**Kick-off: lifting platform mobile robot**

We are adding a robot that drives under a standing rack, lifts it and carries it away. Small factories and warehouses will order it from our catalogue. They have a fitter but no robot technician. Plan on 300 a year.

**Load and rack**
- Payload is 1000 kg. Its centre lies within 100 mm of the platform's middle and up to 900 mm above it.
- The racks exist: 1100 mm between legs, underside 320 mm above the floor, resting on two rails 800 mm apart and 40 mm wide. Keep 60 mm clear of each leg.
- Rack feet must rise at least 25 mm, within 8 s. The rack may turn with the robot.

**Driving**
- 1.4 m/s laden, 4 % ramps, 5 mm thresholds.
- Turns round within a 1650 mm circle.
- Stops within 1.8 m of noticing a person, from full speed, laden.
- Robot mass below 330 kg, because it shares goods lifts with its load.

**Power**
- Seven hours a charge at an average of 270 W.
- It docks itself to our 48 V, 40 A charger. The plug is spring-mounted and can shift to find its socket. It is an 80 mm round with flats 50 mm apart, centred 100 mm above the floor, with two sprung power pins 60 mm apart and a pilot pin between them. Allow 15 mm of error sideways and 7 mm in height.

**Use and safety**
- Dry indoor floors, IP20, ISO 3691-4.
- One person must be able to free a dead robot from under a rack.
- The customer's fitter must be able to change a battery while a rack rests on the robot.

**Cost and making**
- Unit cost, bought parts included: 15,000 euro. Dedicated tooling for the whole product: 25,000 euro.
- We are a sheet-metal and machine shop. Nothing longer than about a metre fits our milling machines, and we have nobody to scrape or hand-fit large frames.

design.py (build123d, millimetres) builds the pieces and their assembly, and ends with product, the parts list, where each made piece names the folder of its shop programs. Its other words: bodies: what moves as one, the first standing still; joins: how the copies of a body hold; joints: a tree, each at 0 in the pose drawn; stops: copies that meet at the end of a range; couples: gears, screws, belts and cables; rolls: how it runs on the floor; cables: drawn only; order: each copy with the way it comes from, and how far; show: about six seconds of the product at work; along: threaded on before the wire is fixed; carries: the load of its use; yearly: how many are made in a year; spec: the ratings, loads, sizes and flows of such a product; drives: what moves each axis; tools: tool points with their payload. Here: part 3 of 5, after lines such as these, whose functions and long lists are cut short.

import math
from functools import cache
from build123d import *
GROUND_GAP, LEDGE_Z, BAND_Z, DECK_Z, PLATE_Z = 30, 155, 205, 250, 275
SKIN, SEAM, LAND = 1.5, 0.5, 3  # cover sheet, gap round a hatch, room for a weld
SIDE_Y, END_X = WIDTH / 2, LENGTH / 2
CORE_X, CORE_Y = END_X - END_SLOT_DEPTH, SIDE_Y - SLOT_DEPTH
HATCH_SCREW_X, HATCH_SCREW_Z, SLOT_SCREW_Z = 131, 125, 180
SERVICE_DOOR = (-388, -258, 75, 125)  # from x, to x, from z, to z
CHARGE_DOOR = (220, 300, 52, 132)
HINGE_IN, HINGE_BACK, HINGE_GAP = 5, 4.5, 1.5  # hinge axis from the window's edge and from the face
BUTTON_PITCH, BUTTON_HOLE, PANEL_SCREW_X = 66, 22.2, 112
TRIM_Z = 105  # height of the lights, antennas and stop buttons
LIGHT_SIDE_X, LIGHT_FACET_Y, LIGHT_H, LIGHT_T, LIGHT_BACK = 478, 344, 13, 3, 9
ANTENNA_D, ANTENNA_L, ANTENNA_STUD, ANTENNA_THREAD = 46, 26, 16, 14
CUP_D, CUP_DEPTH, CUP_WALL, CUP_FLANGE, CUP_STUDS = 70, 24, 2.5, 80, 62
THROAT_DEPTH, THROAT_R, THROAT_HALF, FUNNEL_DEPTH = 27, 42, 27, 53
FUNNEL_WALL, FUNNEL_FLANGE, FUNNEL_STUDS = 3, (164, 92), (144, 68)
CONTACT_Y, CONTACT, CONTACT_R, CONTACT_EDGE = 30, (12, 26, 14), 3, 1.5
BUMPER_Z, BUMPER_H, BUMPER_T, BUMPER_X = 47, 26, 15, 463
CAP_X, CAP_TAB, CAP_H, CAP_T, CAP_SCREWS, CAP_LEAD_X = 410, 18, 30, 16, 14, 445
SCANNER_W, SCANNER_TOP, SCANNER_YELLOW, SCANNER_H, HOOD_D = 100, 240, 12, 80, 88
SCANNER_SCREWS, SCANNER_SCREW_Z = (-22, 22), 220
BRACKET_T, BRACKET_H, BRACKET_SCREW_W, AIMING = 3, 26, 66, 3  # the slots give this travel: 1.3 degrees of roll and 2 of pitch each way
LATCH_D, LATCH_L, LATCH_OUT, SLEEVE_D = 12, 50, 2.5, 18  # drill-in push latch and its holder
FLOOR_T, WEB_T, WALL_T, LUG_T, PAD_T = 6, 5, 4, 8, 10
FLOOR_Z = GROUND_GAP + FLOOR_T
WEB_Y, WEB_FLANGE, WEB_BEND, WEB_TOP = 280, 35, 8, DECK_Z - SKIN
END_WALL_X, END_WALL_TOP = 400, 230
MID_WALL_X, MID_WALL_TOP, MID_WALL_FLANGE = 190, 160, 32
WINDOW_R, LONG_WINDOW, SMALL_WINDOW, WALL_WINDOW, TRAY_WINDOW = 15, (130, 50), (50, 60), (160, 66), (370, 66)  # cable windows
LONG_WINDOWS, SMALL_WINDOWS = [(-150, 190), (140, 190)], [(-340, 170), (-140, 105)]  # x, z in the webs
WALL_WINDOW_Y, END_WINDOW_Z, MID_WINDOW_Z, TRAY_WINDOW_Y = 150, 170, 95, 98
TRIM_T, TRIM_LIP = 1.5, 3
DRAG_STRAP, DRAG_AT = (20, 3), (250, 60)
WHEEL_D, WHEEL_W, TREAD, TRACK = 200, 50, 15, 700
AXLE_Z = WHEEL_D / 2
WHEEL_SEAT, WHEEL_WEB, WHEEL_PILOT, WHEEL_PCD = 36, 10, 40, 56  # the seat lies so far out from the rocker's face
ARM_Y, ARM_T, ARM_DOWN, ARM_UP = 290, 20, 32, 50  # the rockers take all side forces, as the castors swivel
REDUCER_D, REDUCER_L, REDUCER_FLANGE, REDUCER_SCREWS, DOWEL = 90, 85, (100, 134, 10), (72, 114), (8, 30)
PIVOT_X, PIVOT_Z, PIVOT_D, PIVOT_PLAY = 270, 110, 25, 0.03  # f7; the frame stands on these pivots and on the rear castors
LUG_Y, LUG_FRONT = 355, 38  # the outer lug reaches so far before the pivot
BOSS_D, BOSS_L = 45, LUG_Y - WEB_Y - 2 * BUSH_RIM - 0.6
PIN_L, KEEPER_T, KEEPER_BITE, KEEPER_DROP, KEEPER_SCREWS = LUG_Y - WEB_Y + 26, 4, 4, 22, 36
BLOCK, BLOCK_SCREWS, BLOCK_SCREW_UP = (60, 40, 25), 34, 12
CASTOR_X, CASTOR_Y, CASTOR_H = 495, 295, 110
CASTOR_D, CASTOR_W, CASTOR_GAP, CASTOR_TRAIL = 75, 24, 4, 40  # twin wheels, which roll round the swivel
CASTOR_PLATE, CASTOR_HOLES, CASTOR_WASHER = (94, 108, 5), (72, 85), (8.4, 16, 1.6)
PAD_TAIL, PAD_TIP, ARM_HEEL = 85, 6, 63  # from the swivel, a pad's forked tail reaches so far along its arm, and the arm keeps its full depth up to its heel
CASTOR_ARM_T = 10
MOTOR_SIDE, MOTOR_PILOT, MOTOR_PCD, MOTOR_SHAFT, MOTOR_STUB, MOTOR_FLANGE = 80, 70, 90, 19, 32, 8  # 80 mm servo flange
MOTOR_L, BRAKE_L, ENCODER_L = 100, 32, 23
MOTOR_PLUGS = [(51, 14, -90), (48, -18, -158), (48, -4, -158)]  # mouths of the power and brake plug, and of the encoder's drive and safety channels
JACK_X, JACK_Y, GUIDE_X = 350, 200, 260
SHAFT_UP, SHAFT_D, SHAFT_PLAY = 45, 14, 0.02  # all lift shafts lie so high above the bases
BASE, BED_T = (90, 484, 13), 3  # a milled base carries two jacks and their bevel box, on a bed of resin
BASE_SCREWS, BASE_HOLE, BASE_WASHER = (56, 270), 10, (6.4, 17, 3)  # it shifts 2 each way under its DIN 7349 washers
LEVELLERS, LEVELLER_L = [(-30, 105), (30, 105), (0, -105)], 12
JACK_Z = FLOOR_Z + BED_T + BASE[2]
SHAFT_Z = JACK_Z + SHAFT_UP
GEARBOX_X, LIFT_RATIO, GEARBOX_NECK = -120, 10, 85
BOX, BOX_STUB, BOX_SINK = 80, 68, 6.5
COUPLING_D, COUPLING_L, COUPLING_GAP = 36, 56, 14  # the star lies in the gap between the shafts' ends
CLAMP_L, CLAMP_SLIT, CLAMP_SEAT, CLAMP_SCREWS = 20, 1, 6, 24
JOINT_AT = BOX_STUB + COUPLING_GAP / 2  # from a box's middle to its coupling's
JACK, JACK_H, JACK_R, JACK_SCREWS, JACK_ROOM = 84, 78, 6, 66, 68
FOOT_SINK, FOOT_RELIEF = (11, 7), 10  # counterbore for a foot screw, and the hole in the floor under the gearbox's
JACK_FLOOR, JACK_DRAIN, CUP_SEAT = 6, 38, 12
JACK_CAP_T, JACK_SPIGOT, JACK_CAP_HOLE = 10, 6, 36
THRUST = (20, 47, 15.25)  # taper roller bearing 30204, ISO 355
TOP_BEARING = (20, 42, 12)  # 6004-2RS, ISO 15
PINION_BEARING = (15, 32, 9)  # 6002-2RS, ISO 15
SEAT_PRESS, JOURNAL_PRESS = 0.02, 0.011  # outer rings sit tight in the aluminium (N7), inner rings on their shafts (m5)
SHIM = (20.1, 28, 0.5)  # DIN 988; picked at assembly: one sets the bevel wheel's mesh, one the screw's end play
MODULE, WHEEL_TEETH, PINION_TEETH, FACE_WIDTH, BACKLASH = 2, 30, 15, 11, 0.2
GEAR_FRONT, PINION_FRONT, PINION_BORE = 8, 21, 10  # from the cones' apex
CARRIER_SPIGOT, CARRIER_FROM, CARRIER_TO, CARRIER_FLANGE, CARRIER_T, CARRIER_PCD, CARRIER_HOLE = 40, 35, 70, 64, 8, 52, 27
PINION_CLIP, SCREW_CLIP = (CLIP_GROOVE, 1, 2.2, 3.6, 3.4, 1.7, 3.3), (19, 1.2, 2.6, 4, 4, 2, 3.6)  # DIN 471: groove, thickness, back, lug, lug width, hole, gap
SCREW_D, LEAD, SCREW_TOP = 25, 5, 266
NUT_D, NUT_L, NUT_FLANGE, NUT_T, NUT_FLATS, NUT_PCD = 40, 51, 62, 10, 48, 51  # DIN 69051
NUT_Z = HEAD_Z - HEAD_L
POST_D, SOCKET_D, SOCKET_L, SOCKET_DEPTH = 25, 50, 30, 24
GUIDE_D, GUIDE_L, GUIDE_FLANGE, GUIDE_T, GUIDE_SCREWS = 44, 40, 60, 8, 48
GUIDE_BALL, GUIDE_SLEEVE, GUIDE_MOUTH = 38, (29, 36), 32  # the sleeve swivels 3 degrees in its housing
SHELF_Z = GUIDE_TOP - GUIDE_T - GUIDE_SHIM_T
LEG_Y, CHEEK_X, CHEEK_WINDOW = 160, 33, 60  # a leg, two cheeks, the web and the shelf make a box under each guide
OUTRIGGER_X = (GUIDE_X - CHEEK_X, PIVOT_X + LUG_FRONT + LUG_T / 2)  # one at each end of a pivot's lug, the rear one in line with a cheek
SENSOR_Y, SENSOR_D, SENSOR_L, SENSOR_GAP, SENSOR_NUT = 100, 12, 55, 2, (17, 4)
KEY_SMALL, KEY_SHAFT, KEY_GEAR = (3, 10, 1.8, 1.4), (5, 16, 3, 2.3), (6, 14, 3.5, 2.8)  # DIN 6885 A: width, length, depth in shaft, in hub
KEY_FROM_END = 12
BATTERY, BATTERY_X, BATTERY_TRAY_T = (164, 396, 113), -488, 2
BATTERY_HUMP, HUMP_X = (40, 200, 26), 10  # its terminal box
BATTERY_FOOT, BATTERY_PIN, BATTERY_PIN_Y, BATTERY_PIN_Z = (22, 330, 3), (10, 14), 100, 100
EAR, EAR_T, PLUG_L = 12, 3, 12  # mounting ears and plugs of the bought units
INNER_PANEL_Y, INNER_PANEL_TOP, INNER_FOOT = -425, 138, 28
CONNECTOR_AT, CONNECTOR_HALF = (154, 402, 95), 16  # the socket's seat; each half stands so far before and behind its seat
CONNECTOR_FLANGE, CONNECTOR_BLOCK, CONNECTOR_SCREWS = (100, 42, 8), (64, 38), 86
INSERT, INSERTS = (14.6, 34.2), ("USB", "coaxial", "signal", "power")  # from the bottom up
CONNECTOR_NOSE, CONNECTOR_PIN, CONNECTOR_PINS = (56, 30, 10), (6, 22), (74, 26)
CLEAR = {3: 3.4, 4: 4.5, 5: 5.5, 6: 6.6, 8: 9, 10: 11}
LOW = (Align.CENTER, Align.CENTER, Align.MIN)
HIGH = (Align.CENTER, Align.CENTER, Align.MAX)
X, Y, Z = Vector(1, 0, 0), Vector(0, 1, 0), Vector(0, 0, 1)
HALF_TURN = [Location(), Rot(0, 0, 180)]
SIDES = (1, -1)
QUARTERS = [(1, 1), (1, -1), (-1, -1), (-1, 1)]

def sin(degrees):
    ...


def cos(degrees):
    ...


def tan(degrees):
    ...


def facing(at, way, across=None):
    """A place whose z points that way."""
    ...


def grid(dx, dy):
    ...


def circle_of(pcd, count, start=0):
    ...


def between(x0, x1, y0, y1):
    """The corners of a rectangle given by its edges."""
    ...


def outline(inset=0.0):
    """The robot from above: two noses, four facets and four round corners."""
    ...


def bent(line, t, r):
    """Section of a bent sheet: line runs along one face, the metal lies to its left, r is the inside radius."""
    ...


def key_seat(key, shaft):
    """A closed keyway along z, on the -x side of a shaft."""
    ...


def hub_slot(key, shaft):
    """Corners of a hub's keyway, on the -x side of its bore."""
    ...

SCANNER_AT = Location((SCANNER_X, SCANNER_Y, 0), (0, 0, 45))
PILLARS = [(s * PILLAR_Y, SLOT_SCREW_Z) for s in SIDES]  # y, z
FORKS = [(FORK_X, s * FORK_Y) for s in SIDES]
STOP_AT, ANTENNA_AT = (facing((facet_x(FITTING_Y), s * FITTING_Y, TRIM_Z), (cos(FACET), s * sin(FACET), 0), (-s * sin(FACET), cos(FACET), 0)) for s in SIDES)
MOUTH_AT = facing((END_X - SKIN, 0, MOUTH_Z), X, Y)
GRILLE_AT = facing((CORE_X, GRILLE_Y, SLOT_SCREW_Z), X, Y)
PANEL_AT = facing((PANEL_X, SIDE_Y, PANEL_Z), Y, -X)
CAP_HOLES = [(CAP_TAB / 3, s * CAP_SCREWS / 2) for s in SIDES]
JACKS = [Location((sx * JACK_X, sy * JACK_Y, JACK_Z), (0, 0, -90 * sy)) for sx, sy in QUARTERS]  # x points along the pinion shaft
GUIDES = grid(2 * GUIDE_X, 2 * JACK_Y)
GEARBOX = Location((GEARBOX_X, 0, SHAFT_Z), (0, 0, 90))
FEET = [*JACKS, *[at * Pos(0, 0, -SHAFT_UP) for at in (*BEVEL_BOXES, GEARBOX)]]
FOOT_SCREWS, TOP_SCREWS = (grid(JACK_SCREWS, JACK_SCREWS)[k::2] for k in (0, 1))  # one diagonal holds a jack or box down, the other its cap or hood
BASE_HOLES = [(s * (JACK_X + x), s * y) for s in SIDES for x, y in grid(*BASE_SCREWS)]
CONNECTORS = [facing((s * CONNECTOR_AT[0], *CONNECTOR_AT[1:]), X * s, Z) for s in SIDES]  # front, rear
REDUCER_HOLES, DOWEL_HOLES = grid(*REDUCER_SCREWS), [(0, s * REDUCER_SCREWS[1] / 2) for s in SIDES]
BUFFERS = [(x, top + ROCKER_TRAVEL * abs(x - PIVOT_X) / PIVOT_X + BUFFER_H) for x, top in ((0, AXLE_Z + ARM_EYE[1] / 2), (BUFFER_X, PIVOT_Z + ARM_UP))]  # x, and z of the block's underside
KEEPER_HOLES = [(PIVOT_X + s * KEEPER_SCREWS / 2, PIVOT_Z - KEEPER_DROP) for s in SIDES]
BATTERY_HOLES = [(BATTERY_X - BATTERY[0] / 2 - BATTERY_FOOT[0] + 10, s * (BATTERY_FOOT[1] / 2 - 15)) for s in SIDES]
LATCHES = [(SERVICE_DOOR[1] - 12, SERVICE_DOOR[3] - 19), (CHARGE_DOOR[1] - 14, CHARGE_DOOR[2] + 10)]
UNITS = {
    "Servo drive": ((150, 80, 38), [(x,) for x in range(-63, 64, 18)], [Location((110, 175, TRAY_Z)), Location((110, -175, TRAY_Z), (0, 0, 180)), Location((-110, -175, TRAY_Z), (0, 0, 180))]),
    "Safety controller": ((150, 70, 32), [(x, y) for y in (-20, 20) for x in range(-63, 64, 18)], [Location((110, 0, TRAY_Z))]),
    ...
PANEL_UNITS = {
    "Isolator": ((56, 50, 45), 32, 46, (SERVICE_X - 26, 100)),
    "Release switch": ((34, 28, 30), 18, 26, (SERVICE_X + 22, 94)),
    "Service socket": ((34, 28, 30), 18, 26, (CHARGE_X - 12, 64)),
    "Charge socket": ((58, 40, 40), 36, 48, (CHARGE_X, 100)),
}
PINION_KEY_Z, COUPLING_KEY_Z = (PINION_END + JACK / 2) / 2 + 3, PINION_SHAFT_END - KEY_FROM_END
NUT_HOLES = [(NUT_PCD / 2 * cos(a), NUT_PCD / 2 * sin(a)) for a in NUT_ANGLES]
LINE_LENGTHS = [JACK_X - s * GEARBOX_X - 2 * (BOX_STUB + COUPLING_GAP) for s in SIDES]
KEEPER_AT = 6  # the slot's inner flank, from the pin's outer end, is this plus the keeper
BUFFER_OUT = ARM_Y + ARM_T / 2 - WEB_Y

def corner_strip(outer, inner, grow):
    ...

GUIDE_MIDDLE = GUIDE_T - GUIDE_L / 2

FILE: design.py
def make_guide_bush():
    """The housing; its flange's seat lies on z = 0."""
    with BuildPart() as bush:
        with Locations((0, 0, GUIDE_T)):
            Cylinder(GUIDE_D / 2, GUIDE_L, align=HIGH)
        chamfer(bush.edges().sort_by(Axis.Z)[0], 0.8)
        with BuildSketch():
            RectangleRounded(GUIDE_FLANGE, GUIDE_FLANGE, 4)
            with GridLocations(GUIDE_SCREWS, GUIDE_SCREWS, 2, 2):
                Circle(CLEAR[6] / 2, mode=Mode.SUBTRACT)
        extrude(amount=GUIDE_T)
        Hole(GUIDE_MOUTH / 2)
        with Locations((0, 0, GUIDE_MIDDLE)):
            Sphere(GUIDE_BALL / 2, mode=Mode.SUBTRACT)
    return bush.part


def make_guide_sleeve():
    """The lined sleeve, whose ball belt swivels in the housing until it lies true to the post."""
    with BuildPart() as sleeve:
        with Locations((0, 0, GUIDE_MIDDLE)):
            Cylinder(GUIDE_SLEEVE[0] / 2, GUIDE_SLEEVE[1])
            Sphere(GUIDE_BALL / 2)
        Hole(POST_D / 2 + 0.02)
    return sleeve.part


def make_base_bed():
    """Resin, poured under the levelled base"""
    with BuildPart() as bed:
        Box(*BASE[:2], BED_T, align=LOW)
        for places, d in ((LEVELLERS, 8), (grid(*BASE_SCREWS), BASE_HOLE)):
            with Locations(*places):
                Hole(d / 2)
    return bed.part


def make_drag_strap():
    """Bolted under the floor plate, it trails on the ground and leads static charge away"""
    wide, thick = DRAG_STRAP
    with BuildPart() as strap:
        with BuildSketch(Plane.XZ):
            add(bent([(10, GROUND_GAP), (-15, GROUND_GAP), (-45, thick), (-70, thick)], thick, 8))
        extrude(amount=wide / 2, both=True)
        with Locations((0, 0, GROUND_GAP)):
            Hole(CLEAR[5] / 2)
    return strap.part


# ======== Bought: servo motor, with its flange on z = 0 and its shaft toward +z
MOTOR_HOLES = circle_of(MOTOR_PCD, 4, 45)


def motor_section():
    with BuildSketch() as section:
        RectangleRounded(MOTOR_SIDE, MOTOR_SIDE, 4)
        with Locations(*grid(MOTOR_SIDE, MOTOR_SIDE)):
            RectangleRounded(29, 29, 6, mode=Mode.SUBTRACT)  # the corners give way to the screws
    return section.sketch


def elbow_plug(at, d):
    """Stands on the motor's side and points to the rear."""
    with BuildPart() as plug:
        with Locations((MOTOR_SIDE / 2, at[1], at[2] + PLUG_L + 5)):
            Box(at[0] - MOTOR_SIDE / 2 + d / 2, d + 2, d + 2, align=(Align.MIN, Align.CENTER, Align.CENTER))
        with Locations(at):
            Cylinder(d / 2 - 0.5, PLUG_L + 5, align=LOW)
    return plug.part


def make_motor_stator():
    with BuildPart() as stator:
        with BuildSketch():
            RectangleRounded(MOTOR_SIDE, MOTOR_SIDE, 4)
            with Locations(*MOTOR_HOLES):
                Circle(CLEAR[6] / 2, mode=Mode.SUBTRACT)
        extrude(amount=-MOTOR_FLANGE)
        extrude(motor_section(), -MOTOR_L)
        Cylinder(MOTOR_PILOT / 2 - SHAFT_PLAY, 3, align=LOW)
        add(elbow_plug(MOTOR_PLUGS[0], 16))
        Hole(20 / 2 + 0.04)
        with Locations((0, 0, -MOTOR_L / 2)):
            Cylinder(44 / 2, MOTOR_L - 30, mode=Mode.SUBTRACT)
    return stator.part


def make_motor_brake():
    with BuildPart() as brake:
        with BuildSketch(Plane.XY.offset(-MOTOR_L)):
            add(motor_section())
        extrude(amount=-BRAKE_L)
        with Locations((0, 0, -MOTOR_L)):
            Hole(20 / 2 + 0.5)
            Cylinder(62 / 2, 8, align=HIGH, mode=Mode.SUBTRACT)
    return brake.part


def make_motor_encoder():
    with BuildPart() as encoder:
        with Locations((0, 0, -MOTOR_L - BRAKE_L)):
            Box(MOTOR_SIDE, 50, ENCODER_L, align=HIGH)
            Cylinder(MOTOR_SIDE / 2 - 2, ENCODER_L, align=HIGH)
            Cylinder(44 / 2, 14, align=HIGH, mode=Mode.SUBTRACT)
        fillet(encoder.edges().group_by(Axis.Z)[0], 2)
        for at in MOTOR_PLUGS[1:]:
            add(elbow_plug(at, 10))
    return encoder.part


def make_motor_rotor():
    with BuildPart() as rotor:
        Cylinder(MOTOR_SHAFT / 2, MOTOR_STUB, align=LOW)
        with Locations((-MOTOR_SHAFT / 2, 0, MOTOR_STUB - 12)):
            Box(5, KEY_GEAR[0], 20)  # key
        Cylinder(20 / 2, MOTOR_L + BRAKE_L + 8, align=HIGH)
        for d, z, wide in ((43, -MOTOR_L / 2, MOTOR_L - 30.4), (58, -MOTOR_L - 4, 6), (40, -MOTOR_L - BRAKE_L - 7, 2)):  # magnets, brake disc, code disc
            with Locations((0, 0, z)):
                Cylinder(d / 2, wide)
    return rotor.part


def motor_seat():
    """What a gearbox leaves free for the motor's pilot, screws and its own input hub; the motor's flange lies on z = 0."""
    with BuildPart() as seat:
        Cylinder(MOTOR_PILOT / 2, 4, align=LOW)
        Cylinder(34 / 2 + 0.04, MOTOR_STUB + 6.2, align=LOW)
        with Locations(*MOTOR_HOLES):
            Cylinder(6 / 2, 12, align=LOW)
    return seat.part


def input_hub(length):
    with BuildPart() as hub:
        with Locations((0, 0, 4)):
            Cylinder(34 / 2, MOTOR_STUB + 2, align=LOW)
            Cylinder(16 / 2, length - 4, align=LOW)
        with BuildSketch():
            Circle(MOTOR_SHAFT / 2)
            Polygon(*hub_slot(KEY_GEAR, MOTOR_SHAFT), align=None)
        extrude(amount=MOTOR_STUB + 1, mode=Mode.SUBTRACT)
    return hub.part


# ======== Bought: wheel reducer, with its flange on z = 0 and its output toward +z; wheel; castor
CARRIER_BACK = -30  # where the reducer's planet carrier ends
REDUCER_NOSE = WHEEL_SEAT - 8
SUN_D, SUN_L = 24, 16


def make_reducer_case():
    with BuildPart() as case:
        with Locations((0, 0, REDUCER_NOSE)):
            Cylinder(REDUCER_D / 2, REDUCER_NOSE + REDUCER_L - 14, align=HIGH)
        chamfer(case.edges().sort_by(Axis.Z)[-1], 1)
        with BuildSketch():
            RectangleRounded(*REDUCER_FLANGE[:2], 12)
            with Locations(*REDUCER_HOLES):
                Circle(CLEAR[8] / 2, mode=Mode.SUBTRACT)
            with Locations(*DOWEL_HOLES):
                Circle((DOWEL[0] + SHAFT_PLAY) / 2, mode=Mode.SUBTRACT)
        extrude(amount=REDUCER_FLANGE[2])
        with BuildSketch(Plane.XY.offset(-REDUCER_L)):
            RectangleRounded(MOTOR_SIDE, MOTOR_SIDE, 4)
        extrude(amount=14)
        Hole(16 / 2 + 0.5)
        with Locations((0, 0, CARRIER_BACK - 0.2)):
            Cylinder(72 / 2 + 0.04, REDUCER_L, align=LOW, mode=Mode.SUBTRACT)
        with Locations((0, 0, -REDUCER_L)):
            add(motor_seat(), mode=Mode.SUBTRACT)
    return case.part


def make_reducer_output():
    with BuildPart() as output:
        with Locations((0, 0, WHEEL_SEAT)):
            Cylinder(72 / 2, WHEEL_SEAT - CARRIER_BACK, align=HIGH)
            Cylinder(WHEEL_PILOT / 2 - SHAFT_PLAY, 5, align=LOW)
            with PolarLocations(WHEEL_PCD / 2, 6):
                Cylinder(8 / 2, 16, align=HIGH, mode=Mode.SUBTRACT)
        with Locations((0, 0, CARRIER_BACK)):
            Cylinder(SUN_D / 2 + 0.3, SUN_L + 0.2, align=LOW, mode=Mode.SUBTRACT)
        chamfer(output.edges().sort_by(Axis.Z)[-1], 0.8)
    return output.part


def make_reducer_sun():
    hub = input_hub(REDUCER_L + CARRIER_BACK)
    with BuildPart() as sun:
        add(hub)
        with Locations((0, 0, REDUCER_L + CARRIER_BACK)):
            Cylinder(SUN_D / 2, SUN_L, align=LOW)
    return sun.part


WHEEL_MID = TRACK / 2 - ARM_Y - ARM_T - WHEEL_SEAT  # the tread's middle, from the wheel's seat


def make_wheel_hub():
    with BuildPart() as hub:
        with Locations((0, 0, WHEEL_MID)):
            Cylinder(WHEEL_D / 2 - TREAD, WHEEL_W)
            Hole(WHEEL_D / 2 - TREAD - 8)
        Cylinder(WHEEL_D / 2 - TREAD, WHEEL_WEB, align=LOW)
        Hole(WHEEL_PILOT / 2)
        with PolarLocations(WHEEL_PCD / 2, 6):
            Hole(CLEAR[8] / 2)
        with PolarLocations(57, 6, 30):
            Hole(13)
    return hub.part


def make_tyre():
    with BuildPart() as tyre:
        with Locations((0, 0, WHEEL_MID)):
            Cylinder(WHEEL_D / 2, WHEEL_W)
        fillet(tyre.edges().filter_by(GeomType.CIRCLE), 5)
        Hole(WHEEL_D / 2 - TREAD)
    return tyre.part


CASTOR_AXLE = facing((-CASTOR_TRAIL, 0, CASTOR_D / 2 - CASTOR_H), Y, X)
CASTOR_SPAN = 2 * CASTOR_W + CASTOR_GAP + 2  # inside the fork


def make_castor_plate():
    with BuildPart() as plate:
        with BuildSketch():
            RectangleRounded(*CASTOR_PLATE[:2], 10)
            with GridLocations(*CASTOR_HOLES, 2, 2):
                Circle(CLEAR[8] / 2, mode=Mode.SUBTRACT)
        extrude(amount=-CASTOR_PLATE[2])
        Cylinder(37, 12, align=HIGH)  # upper race
        Cylinder(8, 26, align=HIGH)  # king pin
        with Locations((0, 0, -24.1)):
            Cylinder(12, 3, align=HIGH)
    return plate.part


def make_castor_fork():
    with BuildPart() as fork:
        with BuildSketch(Plane.XZ):
            with Locations((-CASTOR_TRAIL, CASTOR_D / 2 - CASTOR_H)):
                Circle(13)
            with Locations((0, -21)):
                Rectangle(60, 6)
            make_hull()
        extrude(amount=CASTOR_SPAN / 2 + 4, both=True)
        with Locations((0, 0, -24)):
            Box(2 * CASTOR_H, CASTOR_SPAN, CASTOR_H, align=HIGH, mode=Mode.SUBTRACT)
            Cylinder(37, 11.9, align=LOW)  # lower race
            Cylinder(8.05, 12, align=LOW, mode=Mode.SUBTRACT)
        with Locations(CASTOR_AXLE):
            Cylinder(6, CASTOR_SPAN)
            Cylinder(9, CASTOR_GAP - 2)  # spacer between the wheels
            with Locations(*[(0, 0, s * (CASTOR_SPAN / 2 + 5.5)) for s in SIDES]):
                Cylinder(7, 3)
    return fork.part


def make_castor_wheel():
    with BuildPart() as wheel:
        Cylinder(CASTOR_D / 2, CASTOR_W)
        fillet(wheel.edges().filter_by(GeomType.CIRCLE), 5)
        with Locations((0, 0, CASTOR_W / 2), (0, 0, -CASTOR_W / 2)):
            Cylinder(CASTOR_D / 2 - 10, 4, mode=Mode.SUBTRACT)
        Cylinder(14, CASTOR_W + 1.6)
        Hole(6.05)
    return wheel.part


# ======== Bought: the lift's gearing
def bevel_teeth(teeth, mate):
    """One tooth, on +x, of a straight bevel gear whose apex is the origin; and the root line's inner and outer end as (r, z)."""
    cone = math.degrees(math.atan2(teeth, mate))
    reach = MODULE / 2 * math.hypot(teeth, mate)
    pitch = reach * tan(cone)  # the spur gear on the back cone that has this tooth form
    base, shrink = pitch * cos(20), 1 - FACE_WIDTH / reach

    def flank(r):
        lean = math.acos(min(base / r, 1))
        turn = (math.pi * MODULE - BACKLASH) / (4 * pitch) + tan(20) - math.radians(20) - math.tan(lean) + lean
        return Vector(r * math.cos(turn) - pitch, r * math.sin(turn))
    start = max(base, pitch - 1.1 * MODULE)
    side = [flank(pitch - 1.6 * MODULE), flank(start), flank((start + pitch + MODULE) / 2), flank(pitch + 0.9 * MODULE)]
    along = Vector(sin(cone), 0, cos(cone))
    with BuildPart() as tooth:
        for size in (1, shrink):
            with BuildSketch(Plane(along * (reach * size), (cos(cone), 0, -sin(cone)), along)):
                with BuildLine():
                    right, left = [p * size for p in side], [Vector(p.X, -p.Y) * size for p in side]
                    Polyline(right[1], right[0], left[0], left[1])
                    ThreePointArc(*left[1:])
                    Line(left[3], right[3])
                    ThreePointArc(*right[:0:-1])
                make_face()
        loft(ruled=True)
    root = [(size * (reach * sin(cone) - 1.25 * MODULE * cos(cone)), size * (reach * cos(cone) + 1.25 * MODULE * sin(cone))) for size in (shrink - 0.02, 1.02)]
    return tooth.part, root


GEAR_BACK, SCREW_JOURNAL = SHAFT_UP - JACK_FLOOR - THRUST[2] - SHIM[2], THRUST[0] + JOURNAL_PRESS


def make_bevel_wheel():
    tooth, (inner, outer) = bevel_teeth(WHEEL_TEETH, PINION_TEETH)
    with BuildPart() as gear:
        with BuildSketch(Plane.XZ):
            Polygon((0, GEAR_FRONT), (15, GEAR_FRONT), (15, inner[1] + 2), (inner[0] - 1, inner[1] + 2), inner, outer, (outer[0] - 2, GEAR_BACK - 2), (16, GEAR_BACK - 2), (16, GEAR_BACK), (0, GEAR_BACK), align=None)
        revolve(axis=Axis.Z)
        with PolarLocations(0, WHEEL_TEETH):
            add(tooth)
        with BuildSketch():
            Circle(SCREW_JOURNAL / 2)  # H7
            Polygon(*hub_slot(KEY_GEAR, THRUST[0]), align=None)
        extrude(amount=GEAR_BACK, mode=Mode.SUBTRACT)
    return gear.part


def make_bevel_pinion():
    tooth, (inner, outer) = bevel_teeth(PINION_TEETH, WHEEL_TEETH)
    with BuildPart() as gear:
        with BuildSketch(Plane.XZ):
            Polygon((0, PINION_FRONT), (inner[0] - 1, PINION_FRONT), inner, outer, (12, outer[1] + 1), (12, JACK / 2 - 1), (10, JACK / 2 - 1), (10, JACK / 2), (0, JACK / 2), align=None)
        revolve(axis=Axis.Z)
        with PolarLocations(0, PINION_TEETH):
            add(tooth)
        with BuildSketch():
            Circle(PINION_BORE / 2)
            Polygon(*hub_slot(KEY_SMALL, PINION_BORE), align=None)
        extrude(amount=JACK / 2, mode=Mode.SUBTRACT)
    return gear.part


SCREW_SHOULDER = JACK_H - JACK_SPIGOT + TOP_BEARING[2]
GEAR_KEY_Z, SCREW_CLIP_Z = SHAFT_UP - (GEAR_FRONT + GEAR_BACK) / 2, JACK_FLOOR + 0.05


def make_ball_screw():
    """Its end is machined to order; z counts from the jack's foot."""
    with BuildPart() as screw:
        with Locations((0, 0, SCREW_SHOULDER)):
            Cylinder(SCREW_D / 2, SCREW_TOP - JACK_Z - SCREW_SHOULDER, align=LOW)
            Cylinder(SCREW_JOURNAL / 2, SCREW_SHOULDER - JACK_FLOOR / 2, align=HIGH)
        ends = screw.edges().filter_by(GeomType.CIRCLE).sort_by(Axis.Z)
        chamfer([ends[0], ends[-1]], 0.8)
        with BuildSketch(Plane.XY.offset(SCREW_CLIP_Z - 0.1)):  # DIN 471 20 x 1.2
            Circle(THRUST[0])
            Circle(SCREW_CLIP[0] / 2, mode=Mode.SUBTRACT)
        extrude(amount=1.3, mode=Mode.SUBTRACT)
        with Locations((0, 0, GEAR_KEY_Z)):
            add(key_seat(KEY_GEAR, THRUST[0]), mode=Mode.SUBTRACT)
    return screw.part

def make_ball_nut():
    with BuildPart() as nut:
        Cylinder(NUT_FLANGE / 2, NUT_T, align=HIGH)
        Box(NUT_FLANGE + 2, NUT_FLATS, NUT_T, align=HIGH, mode=Mode.INTERSECT)
        with Locations(*NUT_HOLES):
            Hole(CLEAR[6] / 2)
        Cylinder(NUT_D / 2 - SHAFT_PLAY / 2, NUT_L - NUT_T, align=LOW)
        chamfer(nut.edges().filter_by(GeomType.CIRCLE).sort_by(Axis.Z)[-1], 0.8)
        Hole(SCREW_D / 2)
        with Locations((0, 0, -NUT_T), (0, 0, NUT_L - NUT_T)):
            Cylinder(SCREW_D / 2 + 4, 2, mode=Mode.SUBTRACT)  # seats of the wipers
    return nut.part


def make_bevel_box_case():
    """A bevel box about its shafts' crossing: the outputs lie along y, the input comes from -x."""
    with BuildPart() as case:
        with BuildSketch(Plane.XY.offset(-SHAFT_UP)):
            RectangleRounded(BOX, BOX, 5)
        extrude(amount=SHAFT_UP + BOX / 2)
        with Locations(*[facing(way * (BOX / 2), way) for way in (Y, -Y, -X)]):
            Cylinder(27, 3, align=LOW)  # bearing covers with lip seals
            Cylinder(20 / 2 + 0.04, BOX / 2, mode=Mode.SUBTRACT)
        Box(48.4, 48.4, 48.4, mode=Mode.SUBTRACT)
        with Locations((0, 0, BOX / 2)):
            with Locations(*TOP_SCREWS):
                Cylinder(6 / 2, 14, align=HIGH, mode=Mode.SUBTRACT)
            with Locations(*FOOT_SCREWS):
                CounterBoreHole(CLEAR[6] / 2, FOOT_SINK[0] / 2, BOX_SINK)
    return case.part


GEARBOX_MOTOR = facing((-GEARBOX_NECK, 0, 0), X, Z)


def make_gearbox_case():
    """A bevel box with a planetary stage and a motor flange on its input."""
    box = make_bevel_box_case()
    with BuildPart() as case:
        add(box)
        with Locations(GEARBOX_MOTOR):
            Cylinder(MOTOR_SIDE / 2 - 2, GEARBOX_NECK - BOX / 2, align=LOW)
            Box(MOTOR_SIDE, MOTOR_SIDE, 14, align=LOW)
            Cylinder(16 / 2 + 0.5, GEARBOX_NECK, align=LOW, mode=Mode.SUBTRACT)
            add(motor_seat(), mode=Mode.SUBTRACT)
    return case.part


def make_gearbox_input():
    hub = input_hub(GEARBOX_NECK - 20)
    with BuildPart() as shaft:
        add(hub)
        with Locations((0, 0, GEARBOX_NECK - 24)):
            Cone(23.3, 14.3, 9, align=LOW)
    return shaft.part


def make_box_shaft():
    """A mitre gear on its keyed shaft, out along z from the box's middle."""
    with BuildPart() as shaft:
        with Locations((0, 0, 24)):
            Cone(14.3, 23.3, 9, align=HIGH)
            Cylinder(20 / 2, BOX / 2 + 3 - 24, align=LOW)
            Cylinder((SHAFT_D - SHAFT_PLAY) / 2, BOX_STUB - 24, align=LOW)
        with Locations((-SHAFT_D / 2, 0, BOX_STUB - KEY_FROM_END)):
            Box(4, KEY_SHAFT[0], KEY_SHAFT[1])
    return shaft.part


CLAMPS = [Pos(0, 0, s * (COUPLING_L - CLAMP_L) / 2) for s in (-1, 1)]
CLAMP_HOLES = [facing((0, s * CLAMP_SCREWS / 2, 0), X) for s in SIDES]


def make_coupling():
    """Two keyed half hubs with an elastic star between their jaws; each shaft is laid in from +x, and stops short of the star."""
    with BuildPart() as coupling:
        Cylinder(COUPLING_D / 2, COUPLING_L)
        with PolarLocations(COUPLING_D / 2, 6, 30):
            Box(3, 4, 10, mode=Mode.SUBTRACT)
        for s in SIDES:
            with BuildSketch(Plane.XY.offset(s * (COUPLING_GAP / 2 - 0.5))):
                Circle(SHAFT_D / 2)
                Polygon(*hub_slot(KEY_SHAFT, SHAFT_D), align=None)
                Polygon(*between(0, COUPLING_D, -COUPLING_D, COUPLING_D), align=None)
            extrude(amount=s * COUPLING_L / 2, mode=Mode.SUBTRACT)
        with Locations(*CLAMPS), Locations(*CLAMP_HOLES):
            Cylinder(4 / 2, COUPLING_D, align=HIGH, mode=Mode.SUBTRACT)
    return coupling.part


def make_coupling_cap():
    with BuildPart() as cap:
        Cylinder(COUPLING_D / 2, CLAMP_L)
        Hole((SHAFT_D - SHAFT_PLAY) / 2)
        split(bisect_by=Plane.YZ.offset(CLAMP_SLIT))
        with Locations(*CLAMP_HOLES), Locations((0, 0, COUPLING_D / 2)):
            CounterBoreHole(CLEAR[4] / 2, 7.5 / 2, COUPLING_D / 2 - CLAMP_SEAT)
    return cap.part


# ======== Bought: electrics, sensors and fittings
def plug():
    """A keyed plug in its socket, standing on z = 0"""
    with BuildPart() as part:
        Cylinder(7, 4, align=LOW)
        Cylinder(5.5, PLUG_L, align=LOW)
        with Locations((5.5, 0, 0)):
            Box(2, 2, PLUG_L - 3, align=LOW)
    return part.part


def plug_places(name):
    (_, wide, high), spots, _ = UNITS[name]
    return [Pos(*spot, high) if len(spot) == 2 else facing((spot[0], -wide / 2, high / 2), -Y, X) for spot in spots]


def make_unit(name):
    (long, wide, high), spots, _ = UNITS[name]
    one = plug()
    with BuildPart() as unit:
        with BuildSketch():
            RectangleRounded(long, wide, wide / 2 - 4 if name == "Contactor" else 4)
        extrude(amount=high)
        chamfer(unit.edges().group_by(Axis.Z)[-1], 1)
        with BuildSketch():
            RectangleRounded(long + 2 * EAR, wide / 2, 3)
            with GridLocations(long + EAR, 0, 2, 1):
                Circle(CLEAR[4] / 2, mode=Mode.SUBTRACT)
        extrude(amount=EAR_T)
        if name in ("Servo drive", "Converter", "Speaker"):  # cooling fins, or the speaker's grille
            with Locations((0, 0, high) if name != "Speaker" else (-12, 0, high)), GridLocations(0, 8, 1, int(wide / 8) - 1):
                Box(long - 20 if name == "Servo drive" else long / 2, 4, 10, mode=Mode.SUBTRACT)
        with Locations(*plug_places(name)):
            add(one)
    return unit.part


def insert_x(name):
    return (INSERTS.index(name) - (len(INSERTS) - 1) / 2) * INSERT[0]


def docking_frame():
    """What plug and socket share: the flange seats on z = 0, and the leads leave the modules' backs."""
    with BuildPart() as frame:
        with BuildSketch():
            RectangleRounded(*CONNECTOR_FLANGE[:2], 4)
            with GridLocations(CONNECTOR_SCREWS, 0, 2, 1):
                Circle(CLEAR[4] / 2, mode=Mode.SUBTRACT)
        extrude(amount=CONNECTOR_FLANGE[2])
        Box(*CONNECTOR_BLOCK, CONNECTOR_HALF, align=LOW)
        with Locations(*[(insert_x(name), 0) for name in INSERTS]):
            Box(INSERT[0] - 0.4, INSERT[1], CONNECTOR_HALF, align=HIGH)
    return frame.part


def make_cover_plug():
    """Its two guide pins find the socket before the contacts meet"""
    frame = docking_frame()
    with BuildPart() as half:
        add(frame)
        with Locations((0, 0, CONNECTOR_HALF)):
            Box(*CONNECTOR_NOSE, align=LOW)
        with Locations(*[(x, y, CONNECTOR_FLANGE[2]) for x, y in grid(*CONNECTOR_PINS)[::2]]):
            Cylinder(CONNECTOR_PIN[0] / 2, CONNECTOR_PIN[1], align=LOW)
        chamfer(half.edges().group_by(Axis.Z)[-1], 2)
    return half.part


def make_cover_socket():
    frame = docking_frame()
    with BuildPart() as half:
        add(frame)
        with Locations((0, 0, CONNECTOR_HALF)):
            Box(CONNECTOR_NOSE[0] + 0.4, CONNECTOR_NOSE[1] + 0.4, CONNECTOR_NOSE[2] + 0.5, align=HIGH, mode=Mode.SUBTRACT)
        with Locations(*grid(*CONNECTOR_PINS)[1::2]):
            Cylinder(CONNECTOR_PIN[0] / 2 + 2.5, CONNECTOR_HALF, align=LOW)
            Hole(CONNECTOR_PIN[0] / 2 + 0.1)
    return half.part


def panel_plugs(name):
    """The switches are plugged from behind; the sockets, which face a rocker's pivot, from the side."""
    wide, _, deep = PANEL_UNITS[name][0]
    side = {"Charge socket": 1, "Service socket": -1}.get(name)
    return [facing((side * wide / 2, 0, 10 - deep), X * side)] if side else [facing((x, 0, -deep), -Z, X) for x in ((-15, 15) if name == "Isolator" else (0,))]


def make_panel_unit(name):
    """Its face lies on z = 0 behind the panel; the knob or the socket's mouth stands through."""
    size, hole, screws, _ = PANEL_UNITS[name]
    one = plug()
    with BuildPart() as unit:
        Box(*size, align=HIGH)
        fillet(unit.edges().filter_by(Axis.Z), 3)
        Cylinder(hole / 2 - 0.5, 8, align=LOW)
        with Locations((0, 0, 8)):
            if name in ("Isolator", "Release switch"):
                Box(8, hole - 4, 16, align=LOW)
            else:
                Box(0.7 * hole, 0.45 * hole, 20, align=HIGH, mode=Mode.SUBTRACT)
        with GridLocations(screws, 0, 2, 1):
            Cylinder(3 / 2, 8, align=HIGH, mode=Mode.SUBTRACT)
        with Locations(*panel_plugs(name)):
            add(one)
    return unit.part


BATTERY_PLUG_Z = BATTERY[2] + BATTERY_HUMP[2] / 2
BATTERY_PLUGS = [facing((HUMP_X, -BATTERY_HUMP[1] / 2, BATTERY_PLUG_Z), -Y, X), *[facing((HUMP_X + BATTERY_HUMP[0] / 2, s * 85, BATTERY_PLUG_Z), X, Y) for s in (-1, 1)]]  # plus, minus, data


def make_battery():
    """One of the two modules. Two pins enter the end wall, and two screws hold its foot"""
    one, back = plug(), -BATTERY[0] / 2
    with BuildPart() as battery:
        Box(*BATTERY, align=LOW)
        with Locations((HUMP_X, 0, BATTERY[2])):
            Box(*BATTERY_HUMP, align=LOW)
        fillet(battery.edges().filter_by(Axis.X), 4)
        with BuildSketch():
            with Locations((back, 0)):
                RectangleRounded(2 * BATTERY_FOOT[0], BATTERY_FOOT[1], 4)
            with Locations(*[(x - BATTERY_X, y) for x, y in BATTERY_HOLES]):
                Circle(CLEAR[5] / 2, mode=Mode.SUBTRACT)
        extrude(amount=BATTERY_FOOT[2])
        with Locations((back, 0, BATTERY_FOOT[2])), GridLocations(0, 160, 1, 2):
            Box(BATTERY_FOOT[0], 70, 14, align=(Align.MAX, Align.CENTER, Align.MIN))
            Box(BATTERY_FOOT[0] - 3, 70, 14, align=(Align.MAX, Align.CENTER, Align.MIN), mode=Mode.SUBTRACT)  # lips to pull it by
        with Locations(*[facing((-back, s * BATTERY_PIN_Y, BATTERY_PIN_Z - FLOOR_Z - BATTERY_TRAY_T), X) for s in SIDES]):
            Cylinder(BATTERY_PIN[0] / 2, BATTERY_PIN[1], align=LOW)
        chamfer(battery.edges().group_by(Axis.X)[-1], 2)
        with Locations(*BATTERY_PLUGS):
            add(one)
    return battery.part


SCANNER_PLUGS = [facing((-SCANNER_W / 2, s * 18, SCANNER_SCREW_Z), -X, Y) for s in SIDES]


def scanner_plan():
    with BuildSketch() as plan:
        Rectangle(SCANNER_W, SCANNER_W)
        chamfer(plan.vertices().group_by(Axis.X)[-1], 12)
        fillet(plan.vertices(), 4)
    return plan.sketch


def make_scanner_base():
    with BuildPart() as base:
        with BuildSketch(Plane.XY.offset(SCANNER_TOP)):
            add(scanner_plan())
        extrude(amount=-SCANNER_YELLOW)
    return base.part


def make_scanner_head():
    one = plug()
    with BuildPart() as head:
        with BuildSketch(Plane.XY.offset(BAND_Z)):
            add(scanner_plan())
        extrude(amount=SCANNER_TOP - SCANNER_YELLOW - BAND_Z)
        with BuildSketch(Plane.XZ):  # the conical window and its cap
            low, r = SCANNER_TOP - SCANNER_H, HOOD_D / 2
            Polygon((0, low), (r - 2, low), (r, low + 2), (r, low + 9), (r - 8, low + 11), (r - 4, BAND_Z - 12), (r - 2, BAND_Z - 12), (r - 2, BAND_Z), (0, BAND_Z), align=None)
        revolve(axis=Axis.Z)
        with BuildSketch(Plane.YZ.offset(SCANNER_W / 2)), Locations((0, BAND_Z + 11)):
            Rectangle(32, 14)  # display
            with Locations((-27, 0)):
                Rectangle(15, 19)  # service flap
            with Locations((28, 5)):
                Circle(4)  # status lamp
            with Locations((-27, -5)):
                Circle(2, mode=Mode.SUBTRACT)  # the flap's screw
        extrude(amount=-1, mode=Mode.SUBTRACT)
        with Locations(*[facing((u, s * SCANNER_W / 2, SCANNER_SCREW_Z), Y * s) for s in SIDES for u in SCANNER_SCREWS]):
            Cylinder(5 / 2, 9, align=HIGH, mode=Mode.SUBTRACT)
        with Locations(*SCANNER_PLUGS):
            add(one)
    return head.part


def make_camera():
    with BuildPart() as camera:
        with BuildSketch():
            SlotOverall(76, 28)
        extrude(amount=22)
        fillet(camera.edges().group_by(Axis.Z)[-1], 2)
        with Locations((0, 0, 22)), GridLocations(24, 0, 3, 1):
            Hole(6, 1)  # two lenses and the projector
        with GridLocations(2 * CONTACT_Y, 0, 2, 1):
            Cylinder(5 / 2, 12, align=LOW, mode=Mode.SUBTRACT)
    return camera.part


def make_antenna():
    with BuildPart() as antenna:
        Cone(ANTENNA_D / 2, ANTENNA_D / 2 - 1, ANTENNA_L, align=LOW)
        fillet(antenna.edges().group_by(Axis.Z)[-1], 4)
        Cylinder(ANTENNA_STUD / 2, ANTENNA_THREAD, align=HIGH)
    return antenna.part


def make_stop_body():
    with BuildPart() as body:
        Cylinder(29.5 / 2, 11, align=LOW)
        fillet(body.edges().group_by(Axis.Z)[-1], 1.2)
        Cylinder(22 / 2, 13, align=HIGH)
        with Locations((0, 0, 11)):
            Cylinder(9.15, 12, mode=Mode.SUBTRACT)
    return body.part


STOP_RISE, STOP_DEEP = 31, 47


def make_stop_head():
    with BuildPart() as head:
        with Locations((0, 0, STOP_RISE)):
            Cylinder(38 / 2, 14, align=HIGH)
        fillet(head.edges().group_by(Axis.Z)[-1], 6)
        with Locations((0, 0, 10.2)):
            Cylinder(9, 10, align=LOW)
        with BuildSketch(Plane.XY.offset(STOP_RISE)):  # grips for the twist release
            for a in (0, 120, 240):
                SlotArc(CenterArc((0, 0), 10, a, 80), 1.6)
        extrude(amount=-0.7, mode=Mode.SUBTRACT)
    return head.part


def make_stop_contacts():
    with BuildPart() as contacts:
        with Locations((0, 0, -13)):
            Box(29.5, 29.5, 6, align=HIGH)
        with Locations((0, 0, -19)), GridLocations(10, 0, 2, 1):
            Box(9.7, 38, STOP_DEEP - 19, align=HIGH)
    return contacts.part


BUTTON_DEEP = 37


def make_button_body():
    with BuildPart() as body:
        Cylinder(25 / 2, 2.2, align=LOW)
        chamfer(body.edges().sort_by(Axis.Z)[-1], 0.8)
        Cylinder(22 / 2, 16, align=HIGH)
        Cylinder(20 / 2, BUTTON_DEEP, align=HIGH)
        with Locations((0, 0, 2.2)):
            Cylinder(21.5 / 2, 2, align=HIGH, mode=Mode.SUBTRACT)
    return body.part


def make_button_cap():
    with BuildPart() as cap:
        with Locations((0, 0, 0.2)):
            Cylinder(17 / 2, 2.3, align=LOW)
        fillet(cap.edges().sort_by(Axis.Z)[-1], 0.3)
    return cap.part


def make_latch_barrel():
    """Its rim seats on z = 0."""
    with BuildPart() as barrel:
        Cylinder(LATCH_D / 2 + 0.03, LATCH_L, align=HIGH)
        chamfer(barrel.edges().sort_by(Axis.Z)[0], 0.8)
        Cylinder(15 / 2, 0.6, align=LOW)
        with Locations((0, 0, 2 - LATCH_L)):
            Cylinder(7.7 / 2, LATCH_L, align=LOW, mode=Mode.SUBTRACT)
    return barrel.part


def make_latch_plunger():
    with BuildPart() as plunger:
        with Locations((0, 0, LATCH_OUT)):
            Cylinder(7.6 / 2, 34, align=HIGH)
        chamfer(plunger.edges().sort_by(Axis.Z)[-1], 0.4)
    return plunger.part


LUG_PALM, LUG_END, LUG_TUBE = (6.4, 11, 2), 20.5, 6.8


def make_cable_lug():
    """The palm lies on z = 0, and the wire leaves along +x."""
    hole, wide, thick = LUG_PALM
    with BuildPart() as lug:
        with BuildSketch():
            Circle(wide / 2)
            Rectangle(wide / 2, wide, align=(Align.MIN, Align.CENTER))
            Circle(hole / 2, mode=Mode.SUBTRACT)
        extrude(amount=thick)
        with BuildSketch(Plane.YZ.offset(wide / 2)), Locations((0, thick / 2)):
            RectangleRounded(wide, thick, 0.2 * thick)
        with BuildSketch(Plane.YZ.offset(LUG_END - 9)), Locations((0, LUG_TUBE / 2)):
            RectangleRounded(LUG_TUBE, LUG_TUBE, LUG_TUBE / 2 - 0.02)
        loft()
        with BuildSketch(Plane.YZ.offset(LUG_END - 9)), Locations((0, LUG_TUBE / 2)):
            Circle(LUG_TUBE / 2)
            Circle(4.8 / 2, mode=Mode.SUBTRACT)
        extrude(amount=9)
    return lug.part


def make_edge_trim(window, sheet):
    """A soft channel worked round a cable window; the sheet's middle lies on z = 0."""
    with BuildPart() as trim:
        for grow, half, mode in ((TRIM_LIP, sheet / 2 + TRIM_T, Mode.ADD), (TRIM_LIP, sheet / 2, Mode.SUBTRACT), (0, sheet / 2, Mode.ADD), (-TRIM_T, sheet / 2 + TRIM_T, Mode.SUBTRACT)):
            with BuildSketch():
                RectangleRounded(window[0] + 2 * grow, window[1] + 2 * grow, WINDOW_R + grow)
            extrude(amount=half, both=True, mode=mode)
    return trim.part


SENSOR_THREAD = SENSOR_L - 10


def make_limit_sensor():
    """An M12 x 1 barrel with its face on z = 0"""
    with BuildPart() as barrel:
        Cylinder(SENSOR_D / 2, SENSOR_THREAD, align=HIGH)
        chamfer(barrel.edges().sort_by(Axis.Z)[-1], 0.6)
        Cylinder(SENSOR_D / 2 - 1, SENSOR_L, align=HIGH)
    return barrel.part


def make_hinge_base():
    """A concealed pin hinge about z; the skirt's inside lies toward -y"""
    back = SKIN - HINGE_BACK
    with BuildPart() as base:
        with BuildSketch(Plane.XY.offset(-18)):
            Circle(2.8)
            Polygon((-1.5, 0), (1.5, 0), (1.5, 10), (-10, 10), (-10, back + 2), (-20, back + 2), (-20, back), (-7, back), (-7, 7), (-1.5, 7), align=None)
        extrude(amount=36)
        Box(12, 13, 20.4, mode=Mode.SUBTRACT)
        Cylinder(1.5, 36)
    return base.part


def make_hinge_leaf():
    back = SKIN - HINGE_BACK
    with BuildPart() as leaf:
        with BuildSketch():
            Circle(2.8)
            Polygon(*between(0, 16, back, back + 2), align=None)
            Circle(1.55, mode=Mode.SUBTRACT)
        extrude(amount=10, both=True)
    return leaf.part


def make_light_strip():
    """A flexible LED channel whose lips stick to the skirt and whose face carries the lens"""
    channel, recess = corner_strip(SKIN, LIGHT_BACK, 8), corner_strip(0, LIGHT_T, 0.5)
    with BuildPart() as strip:
        extrude(channel, LIGHT_H / 2 + 6, both=True)
        extrude(recess, LIGHT_H / 2 + 0.5, both=True, mode=Mode.SUBTRACT)
    return strip.part


def make_bumper():
    with BuildPart() as bumper:
        extrude(outline(-BUMPER_T), BUMPER_H / 2, both=True)
        fillet(bumper.edges().group_by(Axis.Z)[0] + bumper.edges().group_by(Axis.Z)[-1], 5)
        extrude(outline(), BUMPER_H, both=True, mode=Mode.SUBTRACT)
        split(bisect_by=Plane.YZ.offset(BUMPER_X))
    return bumper.part


def make_bumper_cap():
    with BuildPart() as cap:
        with BuildSketch(Plane.YZ.offset(CAP_TAB)) as section:
            Rectangle(CAP_H - 2, CAP_T, align=(Align.CENTER, Align.MIN))
            fillet(section.vertices().group_by(Axis.Y)[-1], 5)
        extrude(amount=BUMPER_X - CAP_X - CAP_TAB)
        with BuildSketch():
            RectangleRounded(BUMPER_X - CAP_X, CAP_H, 3, align=(Align.MIN, Align.CENTER))
            with Locations(*CAP_HOLES):
                Circle(CLEAR[3] / 2, mode=Mode.SUBTRACT)
        extrude(amount=3)
    return cap.part


# ======== Where the copies stand
def within(outer, inner):
    return [a * b for a in outer for b in inner]


def on(points, z=0.0, way=Z):
    return [facing((x, y, z), way) for x, y in points]


def key_place(key, shaft, z):
    return facing((key[2] - shaft / 2, 0, z), -X, Z)


HOME = [Location()]
REDUCERS = [facing((0, s * (ARM_Y + ARM_T), AXLE_Z), Y * s, X * -s) for s in SIDES]  # left, right
WHEELS = within(REDUCERS, [Pos(0, 0, WHEEL_SEAT)])
MOTORS = [*within(REDUCERS, [Pos(0, 0, -REDUCER_L)]), GEARBOX * GEARBOX_MOTOR]  # left, right, lift
BOSSES = [facing((PIVOT_X, s * (WEB_Y + LUG_Y) / 2, PIVOT_Z), Y * s) for s in SIDES]
CASTORS = on(grid(2 * CASTOR_X, 2 * CASTOR_Y), CASTOR_H)  # the first two ride on the rockers
PADS = [Location((sx * CASTOR_X, sy * CASTOR_Y, CASTOR_H + PAD_T / 2), turn) for (sx, sy), turn in zip(QUARTERS, ((0, 0, 0), (180, 0, 0), (0, 180, 0), (0, 0, 180)))]
BLOCKS = [Location((x, s * WEB_Y, z), (0, 0, 90 - 90 * s)) for s in SIDES for x, z in BUFFERS]
PINIONS = within(JACKS, [facing((0, 0, SHAFT_UP), X, Z)])
NUTS = within(JACKS, [Pos(0, 0, NUT_Z - JACK_Z)])
LINES = [facing((GEARBOX_X + s * (BOX_STUB + COUPLING_GAP), 0, SHAFT_Z), X * s, Z) for s in SIDES]
COUPLINGS = [*within(PINIONS, [Pos(0, 0, JACK_Y - JOINT_AT)]), *[at * Pos(0, 0, z) for at, long in zip(LINES, LINE_LENGTHS) for z in (-COUPLING_GAP / 2, long + COUPLING_GAP / 2)]]
PINION_SEATS = [Pos(0, 0, JACK / 2), Pos(0, 0, CARRIER_TO - PINION_BEARING[2])]
TOP_SEAT = [Pos(0, 0, JACK_H - JACK_SPIGOT)]
SCANNERS = within(HALF_TURN, [SCANNER_AT])
CHEEKS = within(SCANNERS, [Location((0, 0, SCANNER_SCREW_Z), (turn, 0, 0)) for turn in (0, 180)])
CUPS, MOUTHS, GRILLES = (within(HALF_TURN, [at]) for at in (STOP_AT, MOUTH_AT, GRILLE_AT))
STOPS = within(CUPS, [Pos(0, 0, 0.5 - CUP_DEPTH)])
STUDS = [turn * at * facing((x, y, z), -Z) for turn in HALF_TURN for at, holes, z in ((STOP_AT, grid(CUP_STUDS, CUP_STUDS), -SKIN), (MOUTH_AT, grid(*FUNNEL_STUDS), 0)) for x, y in holes]
FUNNEL_FLOORS = within(MOUTHS, [Pos(0, 0, -FUNNEL_DEPTH)])
BUTTONS = within([PANEL_AT], on([(k * BUTTON_PITCH, 0) for k in (-1, 0, 1)]))
LIGHTS = [Location((0, 0, TRIM_Z), turn) for turn in ((0, 0, 0), (180, 0, 0), (0, 0, 180), (0, 180, 0))]
HINGES = [Pos(door[0] + HINGE_IN, HINGE_BACK - SIDE_Y, sum(door[2:]) / 2) for door in (SERVICE_DOOR, CHARGE_DOOR)]
HATCH_SCREWS = [facing((sx * HATCH_SCREW_X, sy * y, z), Y * sy, X * sx) for sx, sy in QUARTERS for y, z in ((SIDE_Y, HATCH_SCREW_Z), (CORE_Y, SLOT_SCREW_Z))]
STANDS = [Location((x, 0, 0), (0, 0, 0 if y > 0 else 180)) for x, y in GUIDES]
BASES = within(HALF_TURN, [Pos(JACK_X, 0, JACK_Z)])
BATTERIES = within(HALF_TURN, [Pos(BATTERY_X, 0, FLOOR_Z)])  # rear, front
PLUGS = within(CONNECTORS, [facing((0, 0, 2 * CONNECTOR_HALF), -Z, X)])
SLEEVES = [facing((x, INNER_PANEL_Y, z), -Y) for x, z in LATCHES]
TERMINALS = [[floor * facing((s * CONTACT_Y, 0, -FUNNEL_WALL), -Z, X * s) for s in SIDES] for floor in FUNNEL_FLOORS]  # behind the contacts, and behind the camera
PANEL_PLACES = {name: facing((x, INNER_PANEL_Y + BRACKET_T, z), -Y, X) for name, (_, _, _, (x, z)) in PANEL_UNITS.items()}

AT = {
    "Floor": [Pos(0, 0, GROUND_GAP)],
    "Lift pad": FEET[-1:],
    "Left web": [Pos(0, WEB_Y, 0)],
    "Right web": [Pos(0, -WEB_Y, 0)],
    "End wall": within(HALF_TURN, [Pos(END_WALL_X, 0, 0)]),
    "Mid wall": within(HALF_TURN, [Pos(MID_WALL_X, 0, 0)]),
    "Outrigger": [Pos(x, 0, 0) * turn for turn in HALF_TURN for x in OUTRIGGER_X],
    "Pivot lug": [Pos(0, s * (LUG_Y + LUG_T / 2), 0) for s in SIDES],
    "Guide shelf": within(STANDS, [Pos(0, JACK_Y, SHELF_Z)]),
    "Sensor leg": [Pos(GUIDE_X, 0, 0)],
    "Guide leg": within(STANDS, [Pos(0, LEG_Y, 0)]),
    "Guide cheek": within(STANDS, [Pos(s * CHEEK_X, 0, 0) for s in SIDES]),
    "Castor arm": [Pos(0, s * (WEB_Y + CASTOR_ARM_T / 2), 0) for s in SIDES],
    "Castor pad": PADS[2:],
    "Cover pillar": within(HALF_TURN, [facing((END_WALL_X + WALL_T, y, z), X) for y, z in PILLARS]),
    "Fork pillar": within(HALF_TURN, on(FORKS, FLOOR_Z)),
    "Scanner arm": HALF_TURN,
    "Scanner seat": SCANNERS,
    "Battery tray": BATTERIES,
    "Long trim": [facing((x, s * (WEB_Y - WEB_T / 2), z), Y * s, X) for s in SIDES for x, z in LONG_WINDOWS],
    "Small trim": [facing((x, s * (WEB_Y - WEB_T / 2), z), Y * s, X) for s in SIDES for x, z in SMALL_WINDOWS],
    "Wall trim": within(HALF_TURN, [facing((x + WALL_T / 2, s * WALL_WINDOW_Y, z), X, Y) for x, z in ((END_WALL_X, END_WINDOW_Z), (MID_WALL_X, MID_WINDOW_Z)) for s in SIDES]),
    "Rocker arm": [Pos(0, s * (ARM_Y + ARM_T / 2), 0) for s in SIDES],
    "Rocker pad": PADS[:2],
    "Rocker rib": [Location((CASTOR_X - ARM_HEEL + LUG_T / 2, s * ARM_Y, CASTOR_H), (0, 0, 90 - 90 * s)) for s in SIDES],
    "Rocker boss": BOSSES,
    "Pivot bush": within(BOSSES, [facing((0, 0, s * BOSS_L / 2), Z * s) for s in SIDES]),
    "Pivot pin": [facing((PIVOT_X, s * (LUG_Y + LUG_T + KEEPER_T + KEEPER_AT), PIVOT_Z), Y * s, Z) for s in SIDES],
    "Keeper": [facing((PIVOT_X, s * (LUG_Y + LUG_T), PIVOT_Z - KEEPER_DROP), Y * s, X) for s in SIDES],
    "Keeper screw": [facing((x, s * (LUG_Y + LUG_T + KEEPER_T), z), Y * s) for s in SIDES for x, z in KEEPER_HOLES],
    "Buffer block": BLOCKS,
    "Buffer": within(BLOCKS, [Pos(0, BUFFER_OUT, 0)]),
    "Block screw": within(BLOCKS, [facing((s * BLOCK_SCREWS / 2, -WEB_T, BLOCK_SCREW_UP), -Y) for s in SIDES]),
    "Castor plate": CASTORS,
    "Castor fork": CASTORS,
    "Castor wheel": within(CASTORS, [CASTOR_AXLE * Pos(0, 0, s * (CASTOR_W + CASTOR_GAP) / 2) for s in SIDES]),
    "Castor washer": within(CASTORS, on(grid(*CASTOR_HOLES), -CASTOR_PLATE[2], -Z)),
    "Castor screw": within(CASTORS, on(grid(*CASTOR_HOLES), -CASTOR_PLATE[2] - CASTOR_WASHER[2], -Z)),
    "Reducer case": REDUCERS,
    "Reducer output": REDUCERS,
    "Reducer sun": MOTORS[:2],
    "Reducer screw": within(REDUCERS, on(REDUCER_HOLES, REDUCER_FLANGE[2])),
    "Reducer dowel": within(REDUCERS, on(DOWEL_HOLES, -ARM_T)),
    "Motor stator": MOTORS,
    "Motor brake": MOTORS,
    "Motor encoder": MOTORS,
    "Motor rotor": MOTORS,
    "Motor screw": within(MOTORS, on(MOTOR_HOLES, -MOTOR_FLANGE, -Z)),
    "Wheel hub": WHEELS,
    "Tyre": WHEELS,
    "Wheel screw": within(WHEELS, on(circle_of(WHEEL_PCD, 6), WHEEL_WEB)),
    "Lift base": BASES,
    "Levelling screw": within(BASES, on(LEVELLERS, FLOOR_Z + LEVELLER_L - JACK_Z)),
    "Base bed": within(BASES, [Pos(0, 0, FLOOR_Z - JACK_Z)]),
    "Base washer": on(BASE_HOLES, JACK_Z),
    "Base screw": on(BASE_HOLES, JACK_Z + BASE_WASHER[2]),
    "Jack housing": JACKS,
    "Thrust cup": within(JACKS, [Pos(0, 0, JACK_FLOOR)]),
    "Thrust cone": within(JACKS, [Pos(0, 0, JACK_FLOOR)]),
    "Ball screw": JACKS,
    "Screw circlip": within(JACKS, [Pos(0, 0, SCREW_CLIP_Z)]),
    "Gear key": within(JACKS, [key_place(KEY_GEAR, THRUST[0], GEAR_KEY_Z)]),
    "Bevel wheel": within(JACKS, [facing((0, 0, SHAFT_UP), -Z, X)]),
    "Jack shim": within(JACKS, [Pos(0, 0, SHAFT_UP - GEAR_FRONT), Pos(0, 0, JACK_FLOOR + THRUST[2])]),
    "Jack spacer": within(JACKS, [Pos(0, 0, SHAFT_UP - GEAR_FRONT + SHIM[2])]),
    "Top bearing inner": within(JACKS, TOP_SEAT),
    "Top bearing outer": within(JACKS, TOP_SEAT),
    "Jack cap": within(JACKS, [Pos(0, 0, JACK_H)]),
    "Jack cap screw": within(JACKS, on(TOP_SCREWS, JACK_H + JACK_CAP_T)),
    "Pinion carrier": PINIONS,
    "Carrier screw": within(PINIONS, on(circle_of(CARRIER_PCD, 4, 45), JACK / 2 + CARRIER_T)),
    "Pinion bearing inner": within(PINIONS, PINION_SEATS),
    "Pinion bearing outer": within(PINIONS, PINION_SEATS),
    "Pinion shaft": PINIONS,
    "Pinion circlip": within(PINIONS, [Pos(0, 0, CARRIER_TO)]),
    "Pinion key": within(PINIONS, [key_place(KEY_SMALL, PINION_BORE, PINION_KEY_Z)]),
    "Bevel pinion": PINIONS,
    "Pinion washer": within(PINIONS, [Pos(0, 0, PINION_FRONT - 1)]),
    "Pinion screw": within(PINIONS, [facing((0, 0, PINION_FRONT - 1), -Z)]),
    "Ball nut": NUTS,
    "Jack head": NUTS,
    "Nut screw": within(NUTS, on(NUT_HOLES, -NUT_T, -Z)),
